**Kick-off: hero-class competition robot**

A university robotics club has asked us for a hero-class competition robot: a driven machine that throws two sizes of plastic ball at the sensing plates of other robots. We build each one to order, two a year. The club's students maintain it between matches with hand tools.

What it has to do:

- Fit the class limit, an 800 mm cube. Weigh 30 kg at most without balls, so that two people can lift it.
- Drive in any direction without turning first, at 3 m/s, and start or stop at 4 m/s² fully loaded.
- Cross 12 mm ridges in the floor with all wheels down.
- Take a steady 250 N push at any corner or side, and slide along arena walls without catching.
- Carry 50 large balls (42 mm, 41 g) and 150 small ones (17 mm, 3.2 g).
- Throw large balls at 14 m/s, two a second, and small ones at 24 m/s, eight a second.
- Aim 40° to either side, 12° down and 20° up, with the body standing still.
- Empty both stores without a hand reaching in.

What it must accept from the organisers:

- The contest battery, 22.8 V and 4.5 Ah, changed without tools. The robot is rated at 300 W average and must run 15 minutes on one charge.
- A power module that allows 30 A and can cut the launchers separately.
- Five sensing plates, 230 x 127 mm, leaning 15°, on pairs of supports 95 mm apart: front, rear, both sides and one facing up.
- A speed monitor, 95 mm long, round each muzzle: 68 mm across for large balls, 40 mm for small.
- A card reader facing the floor.

One stop switch within easy reach must cut every drive.

We have a general workshop with machining, welding, sheet work and assembly, and the usual outside suppliers for castings, mouldings, gears, composites, printed parts, rubber, circuit boards and finishing.

**Design reasoning**

**What the match demands**

1. *Loads first.* I budget 24.5 kg empty. The balls add 50 x 41 g + 150 x 3.2 g = 2.5 kg, so 27 kg must accelerate at 4 m/s², which takes 108 N. A large ball at 14 m/s carries 4.0 J.

**Going sideways over ridges**

2. *Four mecanum wheels.* Steered wheels would also go any way, but need four more drives. I buy 152.5 mm wheels with 16 rollers. Each needs 108 / 4 x 0.076 = 2.1 N m. Diagonally only two wheels drive, so each needs about 2.9 N m and the speed is lower by √2. The motor's usual 19:1 gears give 3 N m at 469 rpm, or 3.7 m/s straight ahead, but would leave only 3.7 / √2 = 2.6 m/s diagonally. I therefore buy it with a 14:1 planetary gearbox, no longer than the usual one: 3 x 14 / 19 = 2.2 N m at 469 x 19 / 14 = 636 rpm. The large feeder has the same motor, so one spare serves all five.

3. *Each wheel between two arm plates.* With one plate, the gearbox shaft would carry the wheel overhung: 66 N x 32 mm = 2.1 N m at rest, and more on landing. So two 5 mm plates of 6061 stand 54 mm apart, and the hub's outer end runs in a bearing. Two screws draw a steel key onto the shaft's flat.

4. *Two coil-over shocks per wheel.* Their springs are squeezed by 13 mm at 2.45 N/mm, 64 N together. Acting 79 mm from the pivot, with the axle 110 mm out, they carry 46 N per wheel. Four carry 18.7 kg, close to the 18.5 kg I estimate above the springs. The wheel can rise 19 mm and drop 9 mm.

**A frame for other people's equipment**

5. *Welded square tube, 20 x 20 x 1.5, 6063-T6.* Slotted profile with brackets is quicker to alter, but heavier than this tube's 0.30 kg/m, and its many joints can work loose. The chassis takes 43 tubes and the tower 17. A 1.5 mm wall holds only two turns of an M4 thread, so M4 screws that end in a tube get rivet nuts.

6. *A ring that rolls along walls.* Foam pads cover nearly all of the ring's outer face. At each corner a 34 mm acetal roller stands 1 mm proud of them, so a wall meets the roller first. A 250 N push midway along a 250 mm span of the side tube gives 15.6 N m / 637 mm³ = 25 MPa.

**Where the heavy balls live**

7. *Large balls in a tower on the chassis.* On the tilting part, 2.05 kg only 50 mm off the axis would ask 1.0 N m, nearly all its motor has. They lie in a funnel above a bowl, and a flexible duct leads them to the launcher. Fifty balls need about 3.2 litres at 60% packing; there are more than 8 litres above the funnel. The price is the duct, which limits yaw to ±45°.

8. *Small balls above their launcher.* They weigh 0.48 kg in all and drop straight into it.

**Aiming**

9. *Yaw on one crossed-roller bearing, 80 x 96 x 8, driven by belt.* A motor on the axis would give 1.2 N m, against about 1.2 N m that I estimate for a sideways start at 4 m/s². A 20 to 50 tooth belt raises it to 2.8 N m after losses. Four looms pass through the 25 mm bore of the large pulley; this range needs no slip ring.

10. *Pitch driven directly.* The motor sits inside the left cheek, and a stub shaft and bearing carry the right side. A belt would add torque, but also play in the aim. A 0.30 kg steel block (80 x 40 x 12) under the axis offsets part of the magazine's height.

11. *Stops for a runaway.* Yaw at full torque over its whole travel gathers 2.8 N m x 1.61 rad = 4.5 J. A polyurethane buffer meets a fixed post 1° beyond the range, with an estimated peak of 2 kN. The 3 mm phenolic deck shouldn't take that in bending, so horns on the bearing's clamp ring back the posts at the height of the blow.

**Throwing and feeding**

12. *Pairs of friction wheels.* A spring plunger would have 0.125 s to cock between small balls. Large wheels of 60 mm leave a 39 mm gap and run at 6,500 rpm, 20.4 m/s at the rim. Small ones of 38 mm leave 15 mm and run at 15,000 rpm, 29.8 m/s. That leaves room for slip. All four motors stand on one 4 mm aluminium plate, so both launchers share a datum.

13. *Indexing rotors.* Five spokes at 36 rpm feed three large balls a second; eight pockets at 75 rpm feed ten small ones. A sprung acetal leaf over each outlet turns the upper balls aside. A servo gate holds the large ball back until it is wanted.

**One supply, many branches**

14. The battery feeds a 30 A fuse, the stop switch and the power module in series. A power board fuses nine branches, and the controller holds their sum under 30 A.

**Making two a year**

- Tubes: sawn, drilled, TIG welded. Square ends wherever possible.
- Arms, cradle sides, upper plate, clamp ring: laser-cut 6061, with bearing and dowel holes reamed afterwards.
- Hood and top flap: laser-cut and folded 5052, with reliefs at the hood's corners.
- Deck, belly, cheeks, roof: routed phenolic laminate, light and insulating.
- Hubs, barrels, spindle, stop posts: turned; pivot blocks and shock brackets: milled.
- Breeches, bowl, rotors, magazine: printed PA12, because their shapes would need complex moulds. Both feed rotors get steel cores, since nylon wouldn't bear the shaft's flat.
- Bought: motors, drivers, wheels, shocks, bearings, belt, duct and contest equipment.

**Assembly and service**

1. Weld the chassis and set its rivet nuts.
2. Build four wheel modules on the bench and lift them in from below.
3. Fit rollers, pads, belly plate and side trays.
4. Fit the yaw stage with the deck, then hood and sensing plates.
5. Build the yoke, lower the cradle in and close the right cheek.
6. Bolt on the tower with six screws, fit the duct and looms, slide in the battery.

A wheel module comes out with three block screws and one shock pin, once its motor lead is free.

**Check against the brief**

- Two a year: met, with no moulds or special dies.
- Upkeep with hand tools: met for a wheel module, with hex keys, a spanner and a cutter for the lead's cable tie; access to the other units is to be tried.
- 800 mm cube: met, within 598 x 770 x 587 mm.
- 30 kg: met by estimate, 24.5 kg; to be weighed.
- 3 m/s in any direction: met by calculation. As the motors' speed is rated at 24 V, the battery gives 3.7 x 19 / 14 x 22.8 / 24 = 4.8 m/s straight ahead and sideways, and 4.8 / √2 = 3.4 m/s diagonally. The controller limits the robot to 3 m/s, because it coasts once the stop switch is pressed. 4 m/s²: to be tested; it takes 2.1 of the rated 2.2 N m straight ahead and 2.9 diagonally, before roller losses, and the tyres must grip. So starts, above all diagonal ones, will draw on the motors' short peak, 4.5 x 14 / 19 = 3.3 N m. Diagonally that leaves 0.4 N m for roller losses.
- 12 mm ridges: met at a slow, steady speed. A full hopper sinks the rear by about 4 mm, which leaves 15 mm. To be tested during hard starts and stops, which sink one end further.
- 250 N push and wall contact: to be tested; 25 MPa at mid-span, but the welded corners aren't calculated.
- 50 large balls: met. 150 small balls: to be tested; they need about 640 cm³ and the magazine has little more.
- Ball speeds and rates: to be tested; rim speeds and rotor speeds exceed them.
- Aim: met, ±45° and −15° to +25°. At full yaw the cheeks pass the upward plate by only 6 mm.
- Emptying both stores: to be tested. I expect occasional stalls, so the controller backs a stalled rotor off by half a pocket.
- 15 minutes: met, 103 Wh / 300 W = 20 minutes.
- Battery change: met, one latch and a grip.
- Contest equipment: met; all five plates, both monitors, the power module and the reader have their seats. The plates lean 15° on supports 95 mm apart, and the barrels take monitors 95 mm long, 68 and 40 mm across. The launchers have a rail of their own, which the module can cut alone.
- Stop switch: met, at the tower's top right rear. It cuts every drive, and the cradle drops onto its stop. The drop can nip a finger: its motor can hold the cradle with 1.2 N m, so over the 41° to the stop it gathers up to 1.2 x 0.72 = 0.9 J, and the pad guards only the stop itself. This stays open; before release the pitch axis needs a damper, or a brake that closes without power.
- Safe stop after the switch: missed. The model has nothing that brakes the wheels without power, so the robot coasts; at 3 m/s it carries 27 x 3² / 2 = 122 J and can hurt someone. Before release the wheels must be made to brake through their own motors when the power fails, by relays that fall shut across the motors' phases. Still to be worked out are the current that the contacts must bear, how they wait until the drivers are off, and how the coils stay dead while the coasting wheels feed the rail. The stopping distance is then to be tested.

Still open: pitch may need 1.1 of its 1.2 N m with a full magazine under hard braking. Before release I must work out its balance from weighed parts, and make the counterweight heavier if the torque falls short.

Weak spots I accept: phenolic cheeks are less stiff than carbon laminate; and the two-pin CAN and PWM leads share one kind of plug, so each lead and its socket are marked alike.

design.py (build123d, millimetres) builds the pieces and their assembly, and ends with product, the parts list, where each made piece names the folder of its shop programs. Its other words: bodies: what moves as one, the first standing still; joins: how the copies of a body hold; joints: a tree, each at 0 in the pose drawn; stops: copies that meet at the end of a range; loops: pins that close a linkage; couples: gears, screws, belts and cables; rolls: how it runs on the floor; springs: their two ends; cables: drawn only; order: each copy with the way it comes from, and how far; show: about six seconds of the product at work; along: threaded on before the wire is fixed; slings: cloth or cord fast to two bodies; carries: the load of its use; yearly: how many are made in a year; spec: the ratings, loads, sizes and flows of such a product; drives: what moves each axis; tools: tool points with their payload; tolerances: datums, sizes and fits that matter, by piece. Part 1 of 5:

FILE: design.py
"""Hero-class competition robot: four sprung mecanum wheels and a gimbal with two friction-wheel ball launchers.

x points to the robot's left, y to its rear, z up; the origin is on the floor under the yaw axis.
"""

from collections import defaultdict
from contextlib import contextmanager
from math import acos, asin, atan2, ceil, cos, degrees, dist, pi, radians, sin, tan

from build123d import *


LEFT, RIGHT, AFT, FORE, UP, DOWN = (Vector(v) for v in ((1, 0, 0), (-1, 0, 0), (0, 1, 0), (0, -1, 0), (0, 0, 1), (0, 0, -1)))
SIDES = (1, -1)
CORNERS = {"front left": (1, -1), "front right": (-1, -1), "rear left": (1, 1), "rear right": (-1, 1)}
ON_BASE = (Align.CENTER, Align.CENTER, Align.MIN)


def circle_of(d, count, start=0, centre=(0, 0)):
    return [(centre[0] + d / 2 * cos(a), centre[1] + d / 2 * sin(a)) for a in (radians(start + 360 * k / count) for k in range(count))]


def grid(xs, ys):
    return [(x, y) for x in xs for y in ys]


def both(*sizes):
    return [side * size for size in sizes for side in SIDES]


def at_z(spots, z):
    return [(x, y, z) for x, y in spots]


def at_y(spots, y):
    return [(x, y, z) for x, z in spots]


def at_x(spots, x):
    return [(x, y, z) for y, z in spots]


# Screws and their holes
THREAD_PITCH = {2: 0.4, 2.5: 0.45, 3: 0.5, 4: 0.7, 5: 0.8, 6: 1.0}
CLEAR = {2: 2.4, 2.5: 2.9, 2.9: 3.2, 3: 3.4, 3.5: 3.8, 4: 4.5, 5: 5.5}
PILOT = {2.9: 2.3, 3.5: 2.7}
RIVET_NUT_D, RIVET_NUT_L, THREAD_DEPTH, LONG_THREAD = 6, 10, 9, 11
EDGE_BREAK, LEAD_IN, WASHER_T, EAR_T, HEAD_ROOM = 0.4, 0.3, 0.8, 3, 7.5
HAND_BREAK = 0.3  # filed on the open cut edges of pieces that are too long to tumble
CLAMP_GAP = 0.2  # a seat is so much shorter than the bearing ring that is clamped on it
DOWEL, SMALL_DOWEL, DOWEL_L = 4, 2.5, 12

# Chassis, welded from square tube
TUBE, TUBE_WALL = 20, 1.5
HALF = TUBE / 2
FRAME_Z, BEAM_Z = 102, 200
FRAME_TOP, FRAME_BOTTOM, BEAM_TOP, BEAM_BOTTOM = FRAME_Z + HALF, FRAME_Z - HALF, BEAM_Z + HALF, BEAM_Z - HALF
RING_X, RING_Y = 282, 368
RAIL_X, BEAM_Y, PORTAL_X = 126, 125, 272
BAY_Y = BEAM_Y - HALF
DECK_RAIL_X, REAR_BEAM_END = 85, 226
RAIL_FRONT, HORN_END, STUB_START = -334, -305, 121  # the frame keeps clear of the front armour
PAD_OUT, PAD_UNDER, PAD_START = 6, 11, 160
GUSSET_T, GUSSET_LEG, GUSSET_HOLES = 3, 56, (24, 46)
GUIDE_D, GUIDE_H, GUIDE_BUSH, GUIDE_BUSH_L, GUIDE_WASHER_T = 34, 7, 10, 7.5, 1.2
PANEL_Z = (128, 188)
BELLY_T, BELLY_SCREWS = 2, (-235, -60, 60, 245)
TRAY_T, TRAY_X, TRAY_Y, TRAY_SCREWS = 2, (232, 290), 105, (-90, 0, 90)
DECK_T, DECK_X, DECK_NOTCH_X = 3, 200, 160
DECK_TOP = BEAM_TOP + DECK_T
DECK_FRONT_SCREWS, DECK_REAR_SCREWS, DECK_RAIL_SCREWS = both(60, 160), both(140), both(55)

# Armour modules of the referee system, on their standard supports 95 apart
ARMOUR_W, ARMOUR_H, ARMOUR_T, ARMOUR_LEAN = 230, 127, 16, 15
ARMOUR_STAND, SUPPORT_X, SUPPORT_T = 44, 47.5, 12
SUPPORT_Z, SUPPORT_SCREWS, SUPPORT_TOP_SCREW = (-49, 41), (21, -29), 37
LUG_T, LIGHT_L = 4, 60
ARMOUR_FACE = Plane((0, 0, 0), x_dir=LEFT, z_dir=(0, -cos(radians(ARMOUR_LEAN)), sin(radians(ARMOUR_LEAN))))
FRONT_ARMOUR, SIDE_ARMOUR, HOOD_ARMOUR_Y = (0, -350, 129), (272, 18, 204), -246
REAR_ARMOUR = (0, 362, SIDE_ARMOUR[2] - TUBE)
FRONT_POST_Y = FRONT_ARMOUR[1] + ARMOUR_STAND + HALF
REAR_POST_Y = REAR_ARMOUR[1] - ARMOUR_STAND - HALF
ARMOUR_RAIL_X, ARMOUR_POST_L = SIDE_ARMOUR[0] - ARMOUR_STAND - HALF, 138

# Bent covers: each flange is (start of edge, end of edge, angle, outline along and out from the bend, screw holes)
SHEET_T, BEND_RATIO = 1.5, 1.5
HOOD_X, HOOD_FRONT, HOOD_GAP, HOOD_NOTCH, HOOD_BRIDGE, HOOD_FLAP, HOOD_SKIRT = 194, -303, 119, 56, -170, 100, 84
HOOD_POST_TOP, HOOD_POST_SCREWS = 20, (32, 80)  # down the flap from its bend

# Mecanum wheels and M3508 gearmotors
WHEEL_D, WHEEL_X, WHEEL_Y, WHEEL_CORE_W, WHEEL_BORE = 152.5, 236, 275, 32, 22
AXLE_Z = WHEEL_D / 2
ROLLERS, ROLLER_D, ROLLER_END_D, ROLLER_L, ROLLER_PIN = 16, 17, 13.2, 44, 3
ROLLER_CIRCLE = (WHEEL_D - ROLLER_D) / 2
WHEEL_BOLTS = circle_of(47, 6, 30)
DRIVE_D, DRIVE_L, DRIVE_BOSS, DRIVE_SHAFT, DRIVE_SHAFT_L, DRIVE_FLAT = 42, 66, 24, 10, 32, 4
DRIVE_SCREWS = circle_of(35, 4, 45)
HUB_FLANGE_D, HUB_FLANGE_T, SHAFT_CHAMFER = 56, 8, 0.7
KEY_SIZE, KEY_SCREWS, KEY_SEAT, KEY_POCKET_R = (24, 8, 7), both(8.5), -9, 1.5  # the key that clamps the shaft's flat

# Suspension, as (y, z) at the rear; in front, y changes its sign
ARM_T, ARM_GAP = 5, 54
PIVOT, ARM_TIE, AXLE = (165, 100), (186, 124), (WHEEL_Y, AXLE_Z)
SHOCK_TOP, SHOCK_L, SHOCK_SLOPE = (160, BEAM_Z), 88, 35
SHOCK_FOOT = (SHOCK_TOP[0] + SHOCK_L * cos(radians(SHOCK_SLOPE)), SHOCK_TOP[1] - SHOCK_L * sin(radians(SHOCK_SLOPE)))
DROOP, BUMP, SHOCK_SWING = 5, 10, (-2, 3)
SHOCK_PIN, SHOCK_PIN_L, SHOCK_EYE_W, SHOCK_X = 6, 50, 8, 20.8
INNER_ARM_X = WHEEL_X - (ARM_GAP + ARM_T) / 2
SHOCK_PAIR_X = {-1: WHEEL_X, 1: INNER_ARM_X}  # astride the wheel in front, astride the inner plate at the rear
SPRING_SEAT, SPRING_FITTED, SPRING_FREE, SPRING_D, SPRING_WIRE, SPRING_COILS = 17, 53, 66, 18, 1.8, 10
PISTON_AT, PISTON_T, PISTON_SPARE, CYLINDER_END, BUFFER_D, BUFFER_L = 30, 4, 5, 43.5, 11, 10.4
AXLE_SPIGOT, AXLE_SPIGOT_L = 6, 4.5
BRACKET_W, BRACKET_BASE, BRACKET_LUG, BRACKET_NOSE, BRACKET_SCREWS = 33, 8, 4, 7, both(4.5)
BLOCK_W, BLOCK_NOSE, BLOCK_TONGUE, BLOCK_SCREWS = 50, 12, 6, (-16, 0, 16)
BEARING_BORE, BEARING_D, BEARING_W, BEARING_FLANGE, BEARING_RACE = 8, 16, 5, 1, 10.6  # F688

# Tower, guard frame and hopper
TOWER_X, TOWER_TOP, GUARD_Y, GUARD_Z, SILL_Z = 188, 541, -142, 465, 365
TOWER_FRONT, TOWER_REAR = BEAM_Y - TUBE, RING_Y - TUBE
TOWER_IN, TOWER_OUT = TOWER_X - HALF, TOWER_X + HALF
MESH_T, MESH_PITCH, MESH_STRAND, MESH_BOTTOM, MESH_NOTCH = 0.8, 16, 1.2, 135, 250
MESH_TOP_SCREWS, MESH_GUARD_SCREWS = (-120, 0, 160, 268, 320), (-110, 70)
MESH_NOSE_SCREWS, MESH_FRONT_SCREWS, MESH_REAR_SCREWS = (492, 514), (240, 400), (150, 280, 420)
GUARD_PLATE_X, GUARD_PLATE_ACROSS, GUARD_PLATE_DOWN = 152, (159, 171), (481, 525)
WALL_T, WALL_SCREWS, LINER_START, LINER_BOTTOM = 1.5, (-150, 0, 150), -30, 492
SIDE_LINER_Y, SIDE_LINER_SCREWS = (-60, 60), (-45, 45)
FLOOR_T, FLOOR_SIDE_SCREWS, FLOOR_SILL_SCREWS = 3, (170, 290), (-100, 100)
FLOOR_Z = SILL_Z - HALF - FLOOR_T
FLAP_T, FLAP_W, FLAP_BEND_Y, FLAP_L, FLAP_RISE, FLAP_SCREWS = 3, 40, -105, 125, 5, (-142, -120)
REFEREE_SCREWS, BEACON_SCREWS = (86, 204), (105, 171)

# Large feeder
LARGE_BORE, SMALL_BORE = 44, 18
FEED_CIRCLE, FEED_AT, FEED_TURN = 42, (-40, 264), 25
BOWL_R, BOWL_WALL, BOWL_FLOOR, BOWL_H, BOWL_BALL, BOWL_MOUTH = 65, 3, 5, 57, 27, 70
BOWL_Z = FLOOR_Z - BOWL_H
BOWL_SCREWS, PAN_SCREWS, BOWL_LUG_T = circle_of(152, 3, 110), circle_of(152, 3, 110 + FEED_TURN), 5
FINGER_H, FINGER_X, FEED_HUB_R, ARCH_Y = 10, 23.7, 20.5, -20
FEED_SPOKES, SPOKE_H, SPOKE_T, SPOKE_START, SPOKE_BEND, SPOKE_SWEEP = 5, 14, 5.5, -22, 32, 15
FEED_CORE_AF, FEED_CORE_L = 17, 24
STIRRER_D, STIRRER_FOOT, STIRRER_L, STIRRER_LEAN = 11, 11, 78, 6
STRIPPER_T, STRIPPER_Z, STRIPPER_SLOPE, STRIPPER_SCREWS = 1.5, 50.5, 3, [(27, -52), (54, -25)]
STRIPPER_R, STRIPPER_TAIL, STRIPPER_NOSE = (23, 64), -72, (20, 65)
PAN_X, PAN_Y, PAN_CORNER, PAN_COLLAR, PAN_RISE, PAN_WALL = 187, (128, 348), 24, 6, 72, 1.6
SPIGOT_D, SPIGOT_L, BEAD_L, DUCT_WALL, DUCT_BOW = 48, 15, 3, 0.5, [(25, 60, 299), (62, 115, 299), (58, 161, 314)]

# Yaw stage: RA8008 crossed-roller bearing, and a GM6020 motor with an HTD 325-5M belt
SLEW_BORE, SLEW_D, SLEW_W, SLEW_SEAT, SLEW_LAP = 80, 96, 8, 3, 2.5
HOUSING_D, HOUSING_PILOT, CLAMP_T = 122, 98, 3
HOUSING_SCREWS, SPINDLE_SCREWS = circle_of(109, 4, 45), circle_of(68, 6)
SPINDLE_BORE, SPINDLE_DOWELS, COUPLING_T, COUPLING_BORE, LOOM_BORE = 56, circle_of(68, 2, 30), 6, 30, 25
GIMBAL_MOTOR_D, GIMBAL_MOTOR_L, GIMBAL_STATOR_L, GIMBAL_MOTOR_BORE = 66.7, 45, 12, 18
GIMBAL_SCREWS = circle_of(40, 3, 90)
YAW_RANGE, YAW_PLATE_T, YAW_STOP_R, STANDOFF_D = 45, 3, 78, 8
BELT_PITCH, BELT_W, BELT_BACK, BELT_LINE, GROOVE_W, GROOVE_DEPTH = 5, 9, 1.7, 0.57, 3.4, 2.2
MOTOR_TEETH, YAW_TEETH, YAW_MOTOR_AT, BELT_TAKE_UP = 20, 50, (0, -71), 3
PULLEY_FLANGE_T, PULLEY_BASE_D, PULLEY_BASE_T, PILOT_L, PILOT_REACH = 1.5, 52, 7, 7, 3
BELT_Z = BEAM_TOP - 13
YAW_MOTOR_Z = BELT_Z - 1 - PULLEY_BASE_T - GIMBAL_MOTOR_L
POST_D, POST_L, YAW_POST_L, STOP_PAD_D, STOP_PAD_L = 14, 14, 20, 28, 12
YAW_BUFFER_D, YAW_BUFFER_L, PAD_STRETCH = 30, 16, 0.5
HORN_R, HORN_ROOT, HORN_TIP, HORN_PLAY = 12, 8, 1, 0.2  # on the clamp ring, behind the fixed stop posts

# Yoke
BAR, YOKE_Z, YOKE_X, YOKE_T, YOKE_DISC = 10, 226, 141, 4, 88
PITCH_Y, PITCH_Z, CHEEK_HALF, CHEEK_SHOULDER, CHEEK_CROWN, CHEEK_TOP, YOKE_POST_L = -53, 343, 49, -7, 19, 30, 65
BASE_Z = YOKE_Z + BAR
YOKE_TOP = BASE_Z + YOKE_T
BAR_X, BAR_Y = YOKE_X - BAR / 2, PITCH_Y - CHEEK_HALF + BAR / 2
BAR_TOP_SCREWS, BAR_SIDE_SCREWS, FRONT_BAR_SCREWS, POST_SCREWS = (-80, -16), (-66, -30), both(45), (256, 276, 296)
BAR_TOP_DOWEL, BAR_SIDE_DOWELS, SIDE_DOWEL = -48, (-87, -9), 22
PITCH_DRAWN, PITCH_LOW, PITCH_HIGH = 11, -15, 25
PITCH_RANGE, PITCH_LEVEL = [PITCH_LOW - PITCH_DRAWN, PITCH_HIGH - PITCH_DRAWN], -PITCH_DRAWN
PITCH_STOP, PITCH_POST_L = (20, -32), GIMBAL_MOTOR_L - 2

# Cradle, in its own frame on the pitch axis: y runs back along the bores
CRADLE_X, SIDE_T, SIDE_Y, SIDE_SCREWS = YOKE_X - GIMBAL_MOTOR_L, 6, (-30, 45), (-21, 36)
UPPER_Z, UPPER_T, LOWER_Z, LOWER_T = 28, 4, -40, 3
UPPER_TOP = UPPER_Z + UPPER_T
ROOF_Z, ROOF_T, ROOF_X = 88, 2, 112
ROOF_TOP = ROOF_Z + ROOF_T
ROOF_POSTS = grid(both(52), [-25]) + grid(both(91), [55])
LARGE_Z, LARGE_WHEEL_X, LARGE_TYRE_D, LARGE_HUB_D, LARGE_TYRE_H, LARGE_MUZZLE = -13, 49.5, 60, 48, 30, -142
SMALL_Z, SMALL_WHEEL_X, SMALL_TYRE_D, SMALL_HUB_D, SMALL_TYRE_H, SMALL_MUZZLE = 48, 26.5, 38, 31, 13, -132
LARGE_MOTOR_L, SMALL_MOTOR_D, SMALL_MOTOR_L, HUB_WEB, GLUE_PLAY = 34, 28, 20, 3, 0.1
LARGE_MOTOR_SCREWS, LARGE_BELL_SCREWS, SMALL_MOTOR_SCREWS = circle_of(28, 3), circle_of(20, 3), circle_of(16, 2, 90)
BREECH_X, BREECH_FRONT, BREECH_REAR, BREECH_SCREWS = 30, -36, 45, grid(both(23), (-25, 38))
TYRE_WINDOW = (38, 31)  # in both flanks of the large breech, with a land of 1.5 or more all round
LARGE_FLANGE_D, LARGE_FLANGE_T, LARGE_BARREL_D, LARGE_FLANGE_SCREWS = 66, 3, 48, circle_of(57, 4, 45)
SMALL_FLANGE_D, SMALL_FLANGE_T, SMALL_BARREL_D, SMALL_FLANGE_SCREWS = 34, 3, 21, circle_of(27.5, 2)
SMALL_FRONT, NOTCH_W, NOTCH_L, FOOT_T, BARREL_PILOT = -31, 3, 6, 3, 2
LARGE_MONITOR, SMALL_MONITOR, MONITOR_L = 68, 40, 95
LIGHT_GATES, LARGE_WINDOW, SMALL_WINDOW = (16, 66), 10, 6  # back from each muzzle
DETENT_Y, DETENT_PROUD, DETENT_PIN, DETENT_L, DETENT_BOSS, SMALL_TOP = 13, 2.3, 2, 14, 14, 66
CAMERA_AT, CAMERA_SIZE, CAMERA_SCREWS = (-62, -113, 9), (44, 80, 38), both(20)
CAMERA_ARM_SCREWS, CAMERA_TAB_T = grid((-78, -66), [-23]), 6
LASER_AT, LASER_D, LASER_L = (0, -95, -56), 12, 35
GUARD_SCREWS = grid([62], (-22, 30))
FLOOR_BREECH_SCREWS = grid(both(12), [38])

# Gate of the large launcher and the cradle's counterweight
GATE_AT, GATE_T, GATE_TIP, GATE_SWING, GATE_PLAY = (-30, -3, -56), 3, 4, 40, 0.4
GATE_MOUNT_X, GATE_MOUNT_L, GATE_MOUNT_H, GATE_BOLTS = (-88, -8), 19, 26, [(-70, 26), (-82, 18)]
WEIGHT_Y, WEIGHT_T = (-8, 32), 12

# Small-ball magazine and its lid
MAGAZINE_X, MAGAZINE_Y, MAGAZINE_TOP, MAGAZINE_WALL, MAGAZINE_CORNER = 85, (-37, 74), 159, 2, 18
MAGAZINE_SCREWS = grid(both(98), (-25, 25))
SMALL_CIRCLE, CHUTE_Y, SMALL_POCKETS, SMALL_BOWL_R, SMALL_BOWL_H = 26, 35, 8, 36, 22
CHUTE_ENDS, CHUTE_END, CHUTE_W, OUTLET_W = (CHUTE_Y - 11, CHUTE_Y + 11), 12, 19, 21
SMALL_SPOKE_Z, FIN_R, FIN_TOP = (4, 10), 19.5, 44
SMALL_SPOKE_W, SMALL_POCKET_D, SMALL_ROOT_R, SMALL_ROOT_Z = 2.4, 17.5, (14, 21), 1
LEAF_T, LEAF_Z, LEAF_SLOPE, LEAF_TAB, LEAF_SCREWS = 1, 15, 6, 16, grid((-48, -56), [0])
LEAF_R, LEAF_TAIL, LEAF_NOSE = (17.5, 35), 210, (105, 120)
SMALL_FEED_AT = (SMALL_CIRCLE, CHUTE_Y)
SMALL_DRIVE_D, SMALL_DRIVE_L, SMALL_SHAFT, SMALL_SHAFT_L, SMALL_DRIVE_SCREWS = 24.4, 48, 6, 16, circle_of(18, 3)  # M2006
SMALL_FLAT, SMALL_CORE_AF, SMALL_CORE_L, SMALL_CORE_Z = 2.5, 12, 11, 3
SERVO_AT, SERVO_SIZE, SERVO_OFFSET, SERVO_SCREWS = (52, -52, 145), (40, 20, 38), 10, grid(both(24), both(5))
MOUNT_SIZE, MOUNT_SCREWS, MOUNT_SCREW_Z = (66, 30, 15), both(29), 134
LID_AT = (SERVO_AT[0] + SERVO_OFFSET, SERVO_AT[1])
LID_Z, LID_T, LID_SCREWS, LID_SWING = MAGAZINE_TOP + 1, 1.5, circle_of(14, 2), 90

# Electrics
BATTERY_VOLTS = 22.8
BOARD_T, BOARD_LIFT, BOARD_CORNER = 1.6, 5, 2
POWER_BOARD, POWER_BOARD_AT = (156, 84), (32, 190)
CRADLE_BOARD, GIMBAL_BOARD_AT, LAUNCHER_BOARD_AT = (48, 54), (63.5, 49), (-63.5, 49)
BOARD_INSET = 4
BATTERY, BATTERY_AT, BATTERY_PLAY, GRIP_OUT = (60, 132, 80), (-142, 226), 0.15, 16
RACK_L, RACK_WALL, RACK_ROOF, RACK_END, RACK_SCREWS = 120, 2.5, 6, 10, grid(both(20), (15, 100))
MODULE_AT, MODULE_SIZE, MODULE_SCREWS = (62, 45), (70, 56, 22), grid(both(30), both(23))
CONTROLLER_AT, CONTROLLER_SIZE, CONTROLLER_SCREWS = (-62, 45), (85, 58, 16), grid(both(37), both(24))
RECEIVER_AT, READER_AT, READER_SCREWS = (-80, -190), (0, -200), grid(both(48), both(40))
STOP_SCREWS = MESH_TOP_SCREWS[-2:]
FUSE_AT, FUSE_SIZE, FUSE_SCREWS = (-98, 215), (50, 18, 26), both(31)
ESC_SIZE, SMALL_ESC_SIZE, RECEIVER_SIZE, INERTIAL_SIZE = (26, 49, 12), (22, 50, 7), (26, 42, 9), (24, 24, 8)
REFEREE_SIZE, BEACON_SIZE, LIGHT_BAR_SIZE, STOP_SIZE = (104, 40, 15), (52, 26, 9), (280, 22, 18), (38, 20, 23)
LATCH_Y, LATCH_W, LATCH_L, LATCH_BARB, LATCH_TAB = 112, 24, 40, 0.8, 28
POLES, POLE_Z, BLADE_T, BLADE_H, BLADE_IN = {"plus": 3.6, "minus": -3.6}, -60, 1.5, 4, 6  # at the pitch of an XT60 plug
SOCKET_DEPTH, CLIP_RISE, TALL_CLIP_RISE = 2.5, 9, 20
BRANCHES = ("controller", "yaw", "gimbal loom", "launcher loom", "feeder", "front right", "rear right", "rear left", "front left")
BRANCH_PITCH = 15
POWER_PLUGS = {**{name: ((k - 4) * BRANCH_PITCH, -25) for k, name in enumerate(BRANCHES)}, **{name + " signal": ((k - 4) * BRANCH_PITCH, -35) for k, name in enumerate(BRANCHES) if name in CORNERS},
               "signal": (0, -35), "gimbal": (-48, 22), "launcher": (-11, 22), "chassis": (34, 22)}
LAUNCHER_PLUGS = {"inlet": (-3.6, 0), "large right": (-8, 21), "large left": (8, 21), "small right": (-15, -15.5), "small left": (0, -15.5), "feeder": (15, -15.5)}
GIMBAL_PLUGS = {"inlet": (7, 22), "pitch": (-7, 22), "signal": (15, 3), "pitch signal": (18, 13), "large left": (9, 13), "large right": (0, 13), "feeder": (-9, 13), "inertial": (-17.5, 3),
                "small left": (4, 3), "small right": (-5, 3), "lid": (11, -22), "laser": (0, -22), "gate": (-10, -22)}


def board_holes(size, centre=(0, 0)):
    return [(centre[0] + x, centre[1] + y) for x, y in grid(both(size[0] / 2 - BOARD_INSET), both(size[1] / 2 - BOARD_INSET))]


def around(centre, spots):
    return [(centre[0] + x, centre[1] + y) for x, y in spots]


def point(frame, spot):
    return (frame * Pos(*spot)).position


def heading(frame, way):
    return point(frame, way) - frame.position


def shock_length(lift):
    """Between the eyes, with the arm lifted by so many degrees."""
    reach = Vector(SHOCK_FOOT[0] - PIVOT[0], SHOCK_FOOT[1] - PIVOT[1]).rotate(Axis.Z, lift)
    return dist((PIVOT[0] + reach.X, PIVOT[1] + reach.Y), SHOCK_TOP)


# ---- Features that many pieces share


def block(xs, ys, zs, mode=Mode.ADD):
    with Locations((sum(xs) / 2, sum(ys) / 2, sum(zs) / 2)):
        Box(abs(xs[1] - xs[0]), abs(ys[1] - ys[0]), abs(zs[1] - zs[0]), mode=mode)


def boss(spots, way, d, length, mode=Mode.ADD):
    with Locations(*[Plane(spot, z_dir=way) for spot in spots]):
        Cylinder(d / 2, length, align=ON_BASE, mode=mode)


def drill(spots, way, d, depth):
    boss(spots, way, d, depth, Mode.SUBTRACT)


def tap(spots, way, d, depth):
    """A blind thread, drilled three pitches deeper."""
    drill(spots, way, d - THREAD_PITCH[d], depth + 3 * THREAD_PITCH[d])
    drill(spots, way, d, depth)


def ream(spots, way, d, depth, through=True):
    """A reamed hole with a lead-in at each mouth."""
    drill(spots, way, d, depth)
    mouths = [Plane(spot, z_dir=way) for spot in spots] + [Plane(Vector(spot) + way * depth, z_dir=-way) for spot in spots if through]
    with Locations(*mouths):
        Cone(d / 2 + LEAD_IN, d / 2, LEAD_IN, align=ON_BASE, mode=Mode.SUBTRACT)


def spigot(spot, way):
    """For the feed duct, with a bead that its clip can't pass."""
    boss([spot], way, SPIGOT_D, SPIGOT_L)
    boss([Vector(spot) + way * (SPIGOT_L - BEAD_L)], way, SPIGOT_D + 2 * DUCT_WALL, BEAD_L)


def holes(spots, d):
    with Locations(*spots):
        Circle(d / 2, mode=Mode.SUBTRACT)


def outline(corners, radius=0, plane=Plane.XY):
    with BuildSketch() as shape:
        with BuildLine():
            Polyline(*corners, close=True)
        make_face()
        if radius:
            fillet(shape.vertices(), radius)
    face = shape.face()
    return plane * (face if face.normal_at().Z > 0 else -face)


def rectangle(xs, ys):
    return [(xs[0], ys[0]), (xs[1], ys[0]), (xs[1], ys[1]), (xs[0], ys[1])]


def symmetric(half):
    return half + [(-x, y) for x, y in half[::-1]]


def web(*discs):
    """The outline that wraps discs, each (centre, radius), given anticlockwise."""
    touch = []
    for (a, ra), (b, rb) in zip(discs, discs[1:] + discs[:1]):
        lean = atan2(b[1] - a[1], b[0] - a[0]) - acos((ra - rb) / dist(a, b))
        touch.append([(c[0] + r * cos(lean), c[1] + r * sin(lean)) for c, r in ((a, ra), (b, rb))])
    with BuildSketch() as shape:
        with BuildLine():
            for (start, end), (following, _) in zip(touch, touch[1:] + touch[:1]):
                Line(start, end)
                TangentArc(end, following, tangent=Vector(end) - Vector(start))
        make_face()
    return shape.sketch


def crescent(radii, tail, noses):
    """Part of a ring, from the angle of its tail to that of its nose, which is another on each radius."""
    inside, outside = ([circle_of(2 * r, 1, a)[0] for a in (tail, (tail + nose) / 2, nose)] for r, nose in zip(radii, noses))
    with BuildSketch() as shape:
        with BuildLine():
            ThreePointArc(*outside)
            Line(outside[-1], inside[-1])
            ThreePointArc(*inside[::-1])
            Line(inside[0], outside[0])
        make_face()
        fillet(shape.vertices(), 2)
    return shape.face()


def eased(section, size=EDGE_BREAK):
    """A turned section (r, z), given anticlockwise, with its outside corners chamfered."""
    points = []
    for before, corner, after in zip(section[-1:] + section[:-1], section, section[1:] + section[:1]):
        back, ahead = Vector(before) - Vector(corner), Vector(after) - Vector(corner)
        if corner[0] > 0 and ahead.normalized().cross(back.normalized()).Z > 0.99 and min(back.length, ahead.length) > 2.1 * size:
            points += [tuple(Vector(corner) + leg.normalized() * size)[:2] for leg in (back, ahead)]
        else:
            points.append(corner)
    return points


def lathe(section, mode=Mode.ADD):
    revolve(outline(section, plane=Plane.XZ), Axis.Z, mode=mode)


def sleeve(outer, inner, length, start=0):
    with BuildPart() as ring:
        lathe(rectangle((inner / 2, outer / 2), (start, start + length)))
    return ring.part


def turned(section):
    with BuildPart() as part:
        lathe(section)
    return part.part


def flat_plate(corners, radius, thickness, *patterns):
    """A plate with rounded corners; each pattern is (spots, hole diameter)."""
    with BuildPart() as plate:
        with BuildSketch():
            add(outline(corners, radius))
            for spots, d in patterns:
                holes(spots, d)
        extrude(amount=thickness)
    return plate.part


def with_lead_ins(part, *diameters):
    """Chamfers both mouths of the reamed bores of these diameters that run along z."""
    with BuildPart() as seated:
        add(part)
        rims = seated.edges().filter_by(GeomType.CIRCLE).filter_by(lambda edge: round(2 * edge.radius, 2) in diameters and abs(edge.normal().Z) > 0.99).group_by(Axis.Z)
        chamfer(rims[0] + rims[-1], LEAD_IN)
    return seated.part


def flange_leaf(corners, screws):
    with BuildSketch() as leaf:
        add(outline(corners))
        if screws:
            holes(screws, CLEAR[3.5])
    return leaf.face()


def flange(start, end, angle, corners, screws, t):
    """Bends a flange up (or down) from an edge of the sheet, which lies to the edge's left."""
    along = (Vector(end) - Vector(start)).normalized()
    out = along.cross(UP)
    hinge = Axis(Vector(start) + UP * t * (1 + BEND_RATIO if angle > 0 else -BEND_RATIO), -along if angle > 0 else along)
    edge = outline(rectangle((0, dist(start, end)), (0, t)), plane=Plane(start, x_dir=along, z_dir=out))
    revolve(edge, hinge, abs(angle))
    leaf = Plane(Vector(start) + UP * t, x_dir=along, z_dir=DOWN) * flange_leaf(corners, screws)
    extrude(leaf.rotate(hinge, abs(angle)), t)


def square_tube(way, start, end, *patterns, mitres=(0, 0)):
    """Tube along way. Each pattern is (stations, face, hole diameter); a mitre is the side that stays long."""
    with BuildPart() as tube:
        with BuildSketch(Plane(way * start, z_dir=way)):
            Rectangle(TUBE, TUBE)
            Rectangle(TUBE - 2 * TUBE_WALL, TUBE - 2 * TUBE_WALL, mode=Mode.SUBTRACT)
        extrude(amount=end - start)
        for station, inward, long_side in zip((start, end), (way, -way), mitres):
            if long_side:
                split(bisect_by=Plane(way * station + inward * HALF, z_dir=inward + long_side))
        for stations, face, d in patterns:
            drill([way * s + face * HALF for s in stations], -face, d, HALF)
    return tube.part


def for_rivet_nuts(stations, face):
    return stations, face, RIVET_NUT_D


def for_tapping_screws(stations, face):
    return stations, face, PILOT[3.5]


def for_inside_heads(stations, face):
    """The head passes the wall on face and bears on the far one, so that the screw can't crush the tube."""
    return (stations, face, HEAD_ROOM), (stations, -face, CLEAR[4])


# ---- Sockets of the bought units: their width, and each one's mouth and the way that its lead leaves; all are drawn as one keyed square


def on_top(size, xs, ys, *names):
    return {name: ((x, y, size[2]), UP) for name, (x, y) in zip(names, grid(xs, ys))}


def at_both_ends(size):
    return {"supply": ((0, size[1] / 2, size[2] / 2), AFT), "motor": ((0, -size[1] / 2, size[2] / 2), FORE), "signal": ((0, 12, size[2]), UP)}


def on_right_flank(size, z):
    return {name: ((-3 * size / 8, side * 3 * size / 8, z), (RIGHT + AFT * side).normalized()) for name, side in (("out", 1), ("in", -1))}


SOCKETS = {
    "Battery rack": (6, {name: ((x, -RACK_END, POLE_Z), FORE) for name, x in POLES.items()}),
    "Main fuse": (8, {name: ((side * FUSE_SIZE[0] / 2, 0, 20), LEFT * side) for name, side in (("in", 1), ("out", -1))}),
    "Stop switch": (7, {name: ((STOP_SIZE[0] / 2, y, 16), LEFT) for name, y in (("in", 4.5), ("out", -4.5))}),
    "Power module": (7.5, on_top(MODULE_SIZE, range(-25, 26, 10), both(-15), "muzzles", "gimbal", "controller", "launcher", "referee", "chassis", "reader", "plus", "front armour", "minus", "side armour")),
    "Main controller": (6, on_top(CONTROLLER_SIZE, (-30, -10, 10, 30), both(-18), "receiver", "feeder", "yaw", "supply", "gimbal", "chassis", "referee")),
    "Motor controller": (6.5, at_both_ends(ESC_SIZE)),
    "Small controller": (4.5, at_both_ends(SMALL_ESC_SIZE)),
    "Gimbal stator": (6, {name: ((-GIMBAL_MOTOR_D / 2, y, GIMBAL_STATOR_L / 2), RIGHT) for name, y in (("supply", 0), ("signal", 8))}),
    "Receiver": (4, {"out": ((0, RECEIVER_SIZE[1] / 2, 4), AFT)}),
    "Inertial unit": (4, {"in": ((-INERTIAL_SIZE[0] / 2, 0, 4), RIGHT)}),
    "Card reader": (6, {"in": ((0, 0, 0), DOWN)}),
    "Armour": (6, {name: (ARMOUR_FACE.from_local_coords((x, 20, -ARMOUR_T)), -ARMOUR_FACE.z_dir) for name, x in (("in", 15), ("out", -15))}),
    "Referee controller": (6, {name: ((-REFEREE_SIZE[0] / 2, y, 8), RIGHT) for name, y in (("in", -12), ("out", 12))}),
    "Positioning unit": (4, {"in": ((-12, BEACON_SIZE[1] / 2, 4), AFT)}),
    "Light bar": (6, {"in": ((-80, LIGHT_BAR_SIZE[1] / 2, 9), AFT)}),
    "Large monitor": (5, on_right_flank(LARGE_MONITOR, -65)),
    "Small monitor": (4, on_right_flank(SMALL_MONITOR, -83)),
    "Camera": (5, {"in": ((0, CAMERA_SIZE[1] / 2, 28), AFT)}),
}


def with_sockets(case, piece):
    """Each socket has two bevelled corners, which key its plug."""
    width, sockets = SOCKETS[piece]
    half, key = width / 2, width / 5
    with BuildPart() as unit:
        add(case)
        for mouth, way in sockets.values():
            keyed = outline(symmetric([(half, -half), (half, half - key), (half - key, half)]), plane=Plane(mouth, z_dir=way))
            extrude(keyed, SOCKET_DEPTH, dir=-way, mode=Mode.SUBTRACT)
    return unit.part


# ---- Chassis tubes


def make_side_tube():
    """Runs out to the corners of the ring, where the heads of the rollers' bolts sit inside it."""
    gussets, corners = both(*[RING_Y - s for s in GUSSET_HOLES]), both(RING_Y)
    return square_tube(AFT, -HALF - RING_Y, RING_Y + HALF, for_tapping_screws([*gussets, *TRAY_SCREWS], UP), (corners, DOWN, 9.5), (corners, UP, CLEAR[5]))


def make_front_stub():
    return square_tube(LEFT, STUB_START, RING_X - HALF, for_tapping_screws([RING_X - s for s in GUSSET_HOLES], UP))


def make_rear_tube():
    screws = both(*[RING_X - s for s in GUSSET_HOLES])
    return square_tube(LEFT, HALF - RING_X, RING_X - HALF, for_tapping_screws(screws, UP), for_rivet_nuts(both(TOWER_X), FORE))


def make_main_rail():
    return square_tube(AFT, RAIL_FRONT, RING_Y - HALF, for_rivet_nuts(BELLY_SCREWS, DOWN))


def make_front_horn():
    """Welded beside the main rail, it carries the front stub outside the armour's width."""
    return square_tube(AFT, HALF - RING_Y, HORN_END)


HOOD_FLAP_FRAME = Pos(0, HOOD_FRONT, DECK_TOP - BEND_RATIO * SHEET_T) * Rot(90 - ARMOUR_LEAN, 0, 0) * Pos(0, 0, BEND_RATIO * SHEET_T)


def make_hood_post():
    """Leans behind the hood's flap, in whose plane it is drawn, and stands on the main rail."""
    foot = Plane((HOOD_FLAP_FRAME * Pos(0, 0, -HALF)).inverse() * Pos(0, 0, FRAME_TOP))
    with BuildPart() as post:
        add(square_tube(AFT, -HOOD_FLAP - TUBE, -HOOD_POST_TOP, for_tapping_screws([-h for h in HOOD_POST_SCREWS], UP)))
        split(bisect_by=foot)
    return post.part


def make_front_outrigger():
    return square_tube(LEFT, RAIL_X + HALF, RING_X - HALF, for_rivet_nuts([WHEEL_X + s for s in BLOCK_SCREWS], DOWN))


def make_rear_outrigger():
    """Drilled for the tower on both faces, so that it serves on either side."""
    tower = [for_rivet_nuts([TOWER_X], face) for face in (FORE, AFT)]
    return square_tube(LEFT, RAIL_X + HALF, RING_X - HALF, for_rivet_nuts([WHEEL_X + s for s in BLOCK_SCREWS], DOWN), *tower)


def make_cross_tube():
    return square_tube(LEFT, HALF - RAIL_X, RAIL_X - HALF)


def make_armour_rail():
    return square_tube(AFT, -BAY_Y, BAY_Y)


def make_deck_rail():
    return square_tube(AFT, -BAY_Y, BAY_Y, for_rivet_nuts(DECK_RAIL_SCREWS, UP))


def make_beam_post():
    return square_tube(UP, FRAME_TOP, BEAM_BOTTOM)


def make_portal_post():
    return square_tube(UP, FRAME_TOP, BEAM_TOP, mitres=(0, LEFT))


def make_front_beam():
    brackets = for_inside_heads(both(*[SHOCK_PAIR_X[-1] + s for s in BRACKET_SCREWS]), AFT)
    return square_tube(LEFT, -PORTAL_X - HALF, PORTAL_X + HALF, *brackets, for_rivet_nuts(DECK_FRONT_SCREWS, UP), mitres=(UP, UP))


def make_rear_beam():
    brackets = for_inside_heads(both(*[SHOCK_PAIR_X[1] + s for s in BRACKET_SCREWS]), FORE)
    return square_tube(LEFT, -REAR_BEAM_END, REAR_BEAM_END, *brackets, for_rivet_nuts(DECK_REAR_SCREWS, UP), for_rivet_nuts(both(TOWER_X), FORE))


def make_front_post():
    return square_tube(UP, FRAME_BOTTOM, BEAM_BOTTOM, for_rivet_nuts([FRONT_ARMOUR[2] + s for s in SUPPORT_SCREWS], FORE))


def make_hood_rail():
    return square_tube(AFT, FRONT_POST_Y + HALF, -BAY_Y, for_rivet_nuts([HOOD_ARMOUR_Y - s for s in SUPPORT_SCREWS], UP))


def make_armour_post():
    return square_tube(UP, 0, ARMOUR_POST_L, for_rivet_nuts([SIDE_ARMOUR[2] - FRAME_TOP + s for s in SUPPORT_SCREWS], FORE))


# ---- Bumper


def pad_section():
    out, under = -HALF - PAD_OUT, -HALF - PAD_UNDER
    with BuildSketch() as section:
        add(outline([(HALF, under), (HALF, -HALF), (-HALF, -HALF), (-HALF, HALF), (out, HALF), (out, under)]))
        for z, radius in ((HALF, 5), (under, 10)):
            fillet(section.vertices().sort_by_distance((out, z))[0], radius)
    return section.face()


def bumper_pad(start, end, mitred):
    """Foam angle along x, over the outer face and the underside of a tube on the x axis."""
    reach = HALF + PAD_OUT
    with BuildPart() as pad:
        extrude(Plane.YZ.offset(start - reach * (-1 in mitred)) * pad_section(), end - start + reach * len(mitred), dir=LEFT)
        for side in mitred:
            split(bisect_by=Plane((end if side > 0 else start, 0, 0), z_dir=(-side, -1, 0)))
    return pad.part


def make_side_pad():
    return bumper_pad(-RING_Y, RING_Y, SIDES)


def make_rear_pad():
    return bumper_pad(-RING_X, RING_X, SIDES)


def make_front_pad_left():
    return bumper_pad(PAD_START, RING_X, [1])


def make_front_pad_right():
    return bumper_pad(-RING_X, -PAD_START, [-1])


def make_corner_gusset():
    corners = [(HALF, HALF), (-GUSSET_LEG, HALF), (-GUSSET_LEG, -HALF), (-HALF - 6, -HALF), (-HALF, -HALF - 6), (-HALF, -GUSSET_LEG), (HALF, -GUSSET_LEG)]
    screws = [spot for s in GUSSET_HOLES for spot in ((-s, 0), (0, -s))]
    return flat_plate(corners, 4, GUSSET_T, (screws, CLEAR[3.5]), ([(0, 0)], CLEAR[5]))


GUIDE_SECTION = eased(rectangle((GUIDE_BUSH / 2 + 0.05, GUIDE_D / 2), (0, GUIDE_H)))


def make_guide_roller():
    """Runs plain on a steel bush, which a knock can't dent."""
    return turned(GUIDE_SECTION)


# ---- Suspension and wheels


def arm_plate(lobes, *patterns):
    with BuildPart() as plate:
        with BuildSketch():
            add(web((PIVOT, BLOCK_NOSE), *lobes, (ARM_TIE, 9)))
            holes([ARM_TIE], CLEAR[3])
            holes([PIVOT], AXLE_SPIGOT)
            for spots, d in patterns:
                holes(spots, d)
        extrude(amount=ARM_T / 2, both=True)
    return with_lead_ins(plate.part, AXLE_SPIGOT, SHOCK_PIN, BEARING_D)


MOTOR_LOBE, BEARING_LOBE, SHOCK_LOBE = (AXLE, 26), (AXLE, 15), (SHOCK_FOOT, 7)
MOTOR_HOLES = ([AXLE], DRIVE_BOSS + 0.2), (around(AXLE, DRIVE_SCREWS), CLEAR[4])


def make_front_inner_arm():
    return arm_plate([MOTOR_LOBE, SHOCK_LOBE], ([SHOCK_FOOT], CLEAR[3]), *MOTOR_HOLES)


def make_front_outer_arm():
    return arm_plate([BEARING_LOBE, SHOCK_LOBE], ([SHOCK_FOOT], CLEAR[3]), ([AXLE], BEARING_D))


def make_rear_inner_arm():
    return arm_plate([MOTOR_LOBE, SHOCK_LOBE], ([SHOCK_FOOT], SHOCK_PIN), *MOTOR_HOLES)


def make_rear_outer_arm():
    return arm_plate([BEARING_LOBE], ([AXLE], BEARING_D))


def standoff_section(d, length, chamfer=EDGE_BREAK):
    return eased(rectangle((0, d / 2), (0, length)), chamfer)


def standoff(section, thread, depth):
    length = max(z for _, z in section)
    with BuildPart() as post:
        lathe(section)
        tap([(0, 0, 0)], UP, thread, depth)
        tap([(0, 0, length)], DOWN, thread, depth)
    return post.part


JOURNAL_R, JOURNAL_L = (SHOCK_PIN - 0.05) / 2, ARM_GAP / 2 - SHOCK_X + SHOCK_EYE_W / 2 + 0.1
SPACER_SECTION = eased([(0, 0), (JOURNAL_R, 0), (JOURNAL_R, JOURNAL_L), (4, JOURNAL_L), (4, ARM_GAP - JOURNAL_L), (JOURNAL_R, ARM_GAP - JOURNAL_L), (JOURNAL_R, ARM_GAP), (0, ARM_GAP)], 0.3)
AXLE_D, AXLE_L = BEARING_BORE - 0.01, ARM_GAP - CLAMP_GAP


def make_arm_spacer():
    return standoff(SPACER_SECTION, 3, THREAD_DEPTH)


RING_SPACER_L = BLOCK_W - 2 * (BEARING_W - BEARING_FLANGE)
RING_SPACER_SECTION = eased(rectangle((BEARING_BORE / 2 + 0.25, BEARING_RACE / 2), (0, RING_SPACER_L)), 0.2)


def make_ring_spacer():
    """Between the inner rings of a pivot's bearings."""
    return turned(RING_SPACER_SECTION)


def make_shock_sleeve():
    return sleeve(9, SHOCK_PIN + 0.2, (BRACKET_W - ARM_T) / 2)


def axle_section(d, chamfer=LEAD_IN):
    """A spigot at each end locates an arm plate."""
    spigot, end = AXLE_SPIGOT / 2 - 0.01, 2 * AXLE_SPIGOT_L + AXLE_L
    half = [(0, 0), (spigot - LEAD_IN, 0), (spigot, LEAD_IN), (spigot, AXLE_SPIGOT_L), (d / 2 - chamfer, AXLE_SPIGOT_L), (d / 2, AXLE_SPIGOT_L + chamfer)]
    return half + [(r, end - z) for r, z in half[::-1]]


def make_pivot_axle():
    return standoff(axle_section(AXLE_D), 4, LONG_THREAD)


PIVOT_FACE, PIVOT_HEEL, PIVOT_UNDER = BEAM_Y + HALF - PIVOT[0], BAY_Y - PIVOT[0], FRAME_BOTTOM - PIVOT[1]
BRACKET_FACE = BEAM_Y + HALF - SHOCK_TOP[0]


def round_nosed(*corners):
    """A profile that is closed by a half circle about the origin."""
    with BuildSketch() as profile:
        with BuildLine():
            Polyline(*corners)
            ThreePointArc(corners[-1], (corners[0][1], 0), corners[0])
        make_face()
    return profile.face()


def pivot_profile():
    sole = PIVOT_UNDER - BLOCK_TONGUE
    return round_nosed((0, BLOCK_NOSE), (PIVOT_HEEL, BLOCK_NOSE), (PIVOT_HEEL, sole), (PIVOT_FACE + 8, sole), (0, -BLOCK_NOSE))


def make_pivot_block():
    """Drawn in (y, z) about the pivot; its tongue lies under the outrigger."""
    with BuildPart() as pivot:
        extrude(pivot_profile(), (BLOCK_W - CLAMP_GAP) / 2, both=True)
        block((PIVOT_HEEL, PIVOT_FACE), (PIVOT_UNDER, BLOCK_NOSE), both(BLOCK_W / 2), Mode.SUBTRACT)
        drill([(0, 0, BLOCK_W / 2)], DOWN, BEARING_D, BLOCK_W)
        drill([(PIVOT_HEEL + HALF, PIVOT_UNDER, s) for s in BLOCK_SCREWS], FORE, CLEAR[4], BLOCK_TONGUE)
    return with_lead_ins(pivot.part, BEARING_D)


def bracket_profile():
    base = BRACKET_FACE + BRACKET_BASE
    return round_nosed((0, BRACKET_NOSE), (base, HALF), (BRACKET_FACE, HALF), (BRACKET_FACE, -HALF), (base, -HALF), (0, -BRACKET_NOSE))


def make_shock_bracket():
    """Drawn in (y, z) about the shocks' pin: a base on the beam and two tapered lugs."""
    with BuildPart() as bracket:
        extrude(bracket_profile(), BRACKET_W / 2, both=True)
        block((BRACKET_FACE + BRACKET_BASE, TUBE), both(TUBE), both(BRACKET_W / 2 - BRACKET_LUG), Mode.SUBTRACT)
        drill([(0, 0, BRACKET_W / 2)], DOWN, SHOCK_PIN, BRACKET_W)
        drill([(BRACKET_FACE, 0, s) for s in BRACKET_SCREWS], LEFT, 4, BRACKET_BASE)
    return with_lead_ins(bracket.part, SHOCK_PIN)


HUB_PILOT_END = HUB_FLANGE_T + WHEEL_CORE_W
HUB_SHOULDER = HUB_FLANGE_T + (WHEEL_CORE_W + ARM_GAP) / 2 - BEARING_FLANGE
HUB_L = HUB_SHOULDER + BEARING_W - CLAMP_GAP
HUB_SECTION = eased([(0, 0), (HUB_FLANGE_D / 2, 0), (HUB_FLANGE_D / 2, HUB_FLANGE_T), (WHEEL_BORE / 2 - 0.02, HUB_FLANGE_T), (WHEEL_BORE / 2 - 0.02, HUB_PILOT_END),
                     (BEARING_RACE / 2, HUB_PILOT_END), (BEARING_RACE / 2, HUB_SHOULDER), (AXLE_D / 2, HUB_SHOULDER), (AXLE_D / 2, HUB_L), (0, HUB_L)])


HUB_BORE_L = DRIVE_SHAFT_L - ARM_T - (ARM_GAP - WHEEL_CORE_W) / 2 + HUB_FLANGE_T
KEY_POCKET = both(KEY_SIZE[0] / 2 + KEY_POCKET_R), (DRIVE_FLAT - 0.7, DRIVE_FLAT + KEY_SIZE[1] + 0.6)

KEY_POCKET_DEPTH, KEY_HEAD_ROOM = HUB_FLANGE_T + 0.3, 6


def make_wheel_hub():
    """The motor's shaft stops on the floor of the bore; two screws draw a key onto its flat."""
    screws = grid(KEY_SCREWS, [HUB_FLANGE_T / 2])
    with BuildPart() as hub:
        lathe(HUB_SECTION)
        ream([(0, 0, 0)], UP, DRIVE_SHAFT, HUB_BORE_L - 0.5, through=False)
        drill([(0, 0, 0)], UP, DRIVE_SHAFT - 0.2, HUB_BORE_L)
        tap([(0, 0, HUB_L)], DOWN, 4, LONG_THREAD)
        drill(at_z(WHEEL_BOLTS, 0), UP, 4, HUB_FLANGE_T)
        extrude(outline(rectangle(*KEY_POCKET), KEY_POCKET_R), KEY_POCKET_DEPTH, mode=Mode.SUBTRACT)
        drill(at_y(screws, DRIVE_FLAT), FORE, CLEAR[3], HUB_FLANGE_D / 2)
        drill(at_y(screws, KEY_SEAT), FORE, KEY_HEAD_ROOM, HUB_FLANGE_D / 2)
    return hub.part


def make_hub_key():
    with BuildPart() as key:
        Box(*KEY_SIZE)
        drill(at_y(grid(KEY_SCREWS, [0]), KEY_SIZE[1] / 2), FORE, 3, KEY_SIZE[1])
    return key.part


def roller_place(k, hand):
    return Rot(0, 0, 360 * k / ROLLERS) * Pos(ROLLER_CIRCLE, 0, 0) * Rot(45 * hand, 0, 0)


def mecanum_core(hand):
    """Two pressed plates with a twisted tab at each end of each roller pin, on a six-bolt centre."""
    with BuildPart() as pin:
        for side in SIDES:
            with BuildSketch(Plane.XY.offset(side * (ROLLER_L / 2 + 0.3))):
                add(outline([(-16, -6.5), (2, -6.5), (5, -3), (5, 3), (2, 6.5), (-16, 6.5)]))
            extrude(amount=side * 1.5)
            with BuildSketch(Plane.XY.offset(side * (ROLLER_L / 2 + 1.8))):
                RegularPolygon(2.75, 6, major_radius=False)
            extrude(amount=side * 2.4)
        Cylinder(ROLLER_PIN / 2, ROLLER_L + 9.4)
    with BuildPart() as core:
        for side in SIDES:
            with BuildSketch(Plane.XY.offset(side * WHEEL_CORE_W / 2)):
                Circle(57)
                with PolarLocations(42, 6):
                    RegularPolygon(10.5, 5, rotation=180, mode=Mode.SUBTRACT)
            extrude(amount=-side * 1.5)
        Cylinder(29, WHEEL_CORE_W)
        with Locations(*[roller_place(k, hand) for k in range(ROLLERS)]):
            add(pin.part)
        drill(at_z([(0, 0)], -WHEEL_CORE_W / 2), UP, WHEEL_BORE, WHEEL_CORE_W)
        drill(at_z(WHEEL_BOLTS, -WHEEL_CORE_W / 2), UP, CLEAR[4], WHEEL_CORE_W)
    return core.part


def make_wheel_left_hand():
    return mecanum_core(-1)


def make_wheel_right_hand():
    return mecanum_core(1)


def make_roller():
    end, bore = ROLLER_L / 2, ROLLER_PIN / 2 + 0.02
    with BuildPart() as roller:
        with BuildSketch(Plane.XZ):
            with BuildLine():
                Polyline((ROLLER_END_D / 2, end), (bore, end), (bore, -end), (ROLLER_END_D / 2, -end))
                ThreePointArc((ROLLER_END_D / 2, -end), (ROLLER_D / 2, 0), (ROLLER_END_D / 2, end))
            make_face()
        revolve(axis=Axis.Z)
    return roller.part


def shock_eye(z):
    boss([(-SHOCK_EYE_W / 2, 0, z)], LEFT, 11, SHOCK_EYE_W)
    drill([(-SHOCK_EYE_W / 2, 0, z)], LEFT, SHOCK_PIN + 0.02, SHOCK_EYE_W)


def make_shock_body():
    """The piston meets the end of the cylinder at full droop; at full bump the buffer holds it off the other end."""
    shut, drawn_out = PISTON_AT - PISTON_SPARE + shock_length(BUMP) - SHOCK_L, PISTON_AT + PISTON_T + shock_length(-DROOP) - SHOCK_L
    with BuildPart() as body:
        lathe([(0, 4), (3.5, 4), (3.5, 8), (7, 8), (8, 9), (8, 13), (6.5, 13), (6.5, 14), (9.5, 14), (9.5, SPRING_SEAT), (6.5, SPRING_SEAT), (6.5, CYLINDER_END),
               (2.03, CYLINDER_END), (2.03, drawn_out), (5, drawn_out), (5, shut), (0, shut)])
        shock_eye(0)
    return body.part


def make_shock_rod():
    cup = SPRING_SEAT + SPRING_FITTED
    with BuildPart() as rod:
        lathe([(0, PISTON_AT), (4.97, PISTON_AT), (4.97, PISTON_AT + PISTON_T), (2, PISTON_AT + PISTON_T), (2, cup - 2), (6.5, cup - 2), (6.5, cup), (9.5, cup), (9.5, cup + 1.5),
               (3.5, cup + 5), (3.5, SHOCK_L - 4), (0, SHOCK_L - 4)])
        shock_eye(SHOCK_L)
    return rod.part


def make_shock_buffer():
    """Polyurethane, on the rod under the spring's cup. It meets the cylinder at full bump, and a hard landing squeezes it by 4."""
    return sleeve(BUFFER_D, 4, BUFFER_L, SPRING_SEAT + SPRING_FITTED - 2 - BUFFER_L)


def make_shock_spring():
    """Its ends are ground flat."""
    with BuildPart() as spring:
        with BuildLine():
            coil = Helix(SPRING_FITTED / SPRING_COILS, SPRING_FITTED, (SPRING_D - SPRING_WIRE) / 2)
        with BuildSketch(Plane(coil @ 0, z_dir=coil % 0)):
            Circle(SPRING_WIRE / 2)
        sweep(path=coil, is_frenet=True)
        split(bisect_by=Plane.XY)
        split(bisect_by=Plane.XY.offset(SPRING_FITTED), keep=Keep.BOTTOM)
    return spring.part




FUSE_SPOTS = around(FUSE_AT, grid([0], FUSE_SCREWS))
POWER_BOARD_SCREWS = board_holes(POWER_BOARD, POWER_BOARD_AT)


def make_belly_plate():
    edge = RAIL_X + HALF
    return flat_plate(rectangle((-edge, edge), (FRONT_POST_Y + HALF, REAR_POST_Y - HALF)), 8, BELLY_T,
                      (grid(both(RAIL_X), BELLY_SCREWS), CLEAR[4]),
                      (POWER_BOARD_SCREWS + around(READER_AT, READER_SCREWS) + FUSE_SPOTS, CLEAR[3]),
                      (around(MODULE_AT, MODULE_SCREWS) + around(CONTROLLER_AT, CONTROLLER_SCREWS), CLEAR[2.5]),
                      ([READER_AT], 16))


def make_side_tray():
    return flat_plate(rectangle(TRAY_X, (-TRAY_Y, TRAY_Y)), 5, TRAY_T, (grid([RING_X], TRAY_SCREWS), CLEAR[3.5]))


def stop_angle(radius, pad):
    """From a padded post at the end of its range to the fixed post that it meets one degree later."""
    return degrees(2 * asin((POST_D + pad) / 4 / radius)) + 1


DECK_SCREWS = grid(DECK_FRONT_SCREWS, [-BEAM_Y]) + grid(DECK_REAR_SCREWS, [BEAM_Y]) + grid(both(DECK_RAIL_X), DECK_RAIL_SCREWS)
YAW_STANDOFFS = HOUSING_SCREWS[2:] + [(x, 2 * YAW_MOTOR_AT[1] - y) for x, y in HOUSING_SCREWS[2:]]
YAW_STOPS = [circle_of(2 * YAW_STOP_R, 1, 90 + side * (YAW_RANGE + stop_angle(YAW_STOP_R, YAW_BUFFER_D)))[0] for side in SIDES]


def make_deck():
    edge, notch = BEAM_Y + HALF, TOWER_FRONT - HALF - 3
    corners = symmetric([(DECK_X, -edge), (DECK_X, notch), (DECK_NOTCH_X, notch), (DECK_NOTCH_X, edge)])
    return flat_plate(corners, 4, DECK_T, (DECK_SCREWS + HOUSING_SCREWS + YAW_STANDOFFS[2:], CLEAR[4]), (YAW_STOPS, CLEAR[5]), ([(0, 0)], HOUSING_PILOT + 0.2))


HOOD_RELIEF = 4
HOOD_FLAP_DROP = 7  # the top edge of the flaps keeps clear of the hood armour


def hood_flanges():
    slope, bend, skirt_y = 90 - ARMOUR_LEAN, HOOD_X - HOOD_RELIEF - HOOD_GAP, (HOOD_FRONT + HOOD_RELIEF, -BEAM_Y - HALF - HOOD_RELIEF)
    inboard, length, rake, edge = HOOD_NOTCH - HOOD_GAP, skirt_y[1] - skirt_y[0], HOOD_SKIRT * tan(radians(ARMOUR_LEAN)), bend + HOOD_RELIEF + 2
    flap = [(0, 0), (bend, 0), (bend, 3), (edge, 3), (edge, 12), (bend - 14, 62), (bend - 49, HOOD_FLAP), (inboard, HOOD_FLAP), (inboard, HOOD_FLAP_DROP), (0, HOOD_FLAP_DROP)]
    skirt = [(0, 0), (length, 0), (length, HOOD_SKIRT), (-HOOD_RELIEF - rake, HOOD_SKIRT), (-HOOD_RELIEF - 0.8, 3), (0, 3)]
    screws = grid([RAIL_X - HOOD_GAP], HOOD_POST_SCREWS)
    mirrored = lambda spots, width: [(width - s, h) for s, h in spots]
    return [((HOOD_GAP, HOOD_FRONT), (HOOD_GAP + bend, HOOD_FRONT), -slope, flap, screws),
            ((-HOOD_GAP - bend, HOOD_FRONT), (-HOOD_GAP, HOOD_FRONT), -slope, mirrored(flap, bend), mirrored(screws, bend)),
            ((HOOD_X, skirt_y[0]), (HOOD_X, skirt_y[1]), -90, skirt, []),
            ((-HOOD_X, skirt_y[1]), (-HOOD_X, skirt_y[0]), -90, mirrored(skirt, length), [])]


def hood_top():
    corners = symmetric([(HOOD_GAP, HOOD_BRIDGE), (HOOD_GAP, HOOD_FRONT), (HOOD_X - HOOD_RELIEF, HOOD_FRONT), (HOOD_X, HOOD_FRONT + HOOD_RELIEF), (HOOD_X, -BEAM_Y - HALF - HOOD_RELIEF), (HOOD_X - 8, -BAY_Y)])
    return flat_plate(corners, 0, SHEET_T, (grid(DECK_FRONT_SCREWS, [-BEAM_Y]), CLEAR[4]))


def bent_sheet(base, flanges, t=SHEET_T):
    with BuildPart() as sheet:
        add(base)
        for edge in flanges:
            flange(*edge, t)
    return sheet.part


def make_hood_patch():
    """Closes the flap's cut corner from behind; drawn in the flap's plane."""
    return flat_plate([(HOOD_X, -10), (HOOD_X - 56, -80), (HOOD_X - 56, 2 - HOOD_FLAP), (HOOD_X, 2 - HOOD_FLAP)], 2, WALL_T)


def make_portal_panel():
    """Closes the wheel bay behind the front shocks; drawn in (x, z)."""
    return flat_plate(rectangle((RAIL_X - HALF + 1, PORTAL_X + HALF - 1), PANEL_Z), 3, WALL_T)


def make_hood():
    """Its cut edge is broken on both faces, but for the reliefs beside the bends, which no finger enters."""
    with BuildPart() as hood:
        add(bent_sheet(hood_top(), hood_flanges()))
        cut = hood.faces().filter_by(lambda face: any(abs(edge.length - SHEET_T) < 0.01 for edge in face.edges()))
        chamfer(cut.edges().filter_by(lambda edge: edge.length > 2 * HOOD_RELIEF), HAND_BREAK)
    return hood.part


# ---- Armour, drawn about the middle of its face with the mounting plane at y = ARMOUR_STAND


def armour_back(z):
    return ARMOUR_T / cos(radians(ARMOUR_LEAN)) + z * tan(radians(ARMOUR_LEAN))
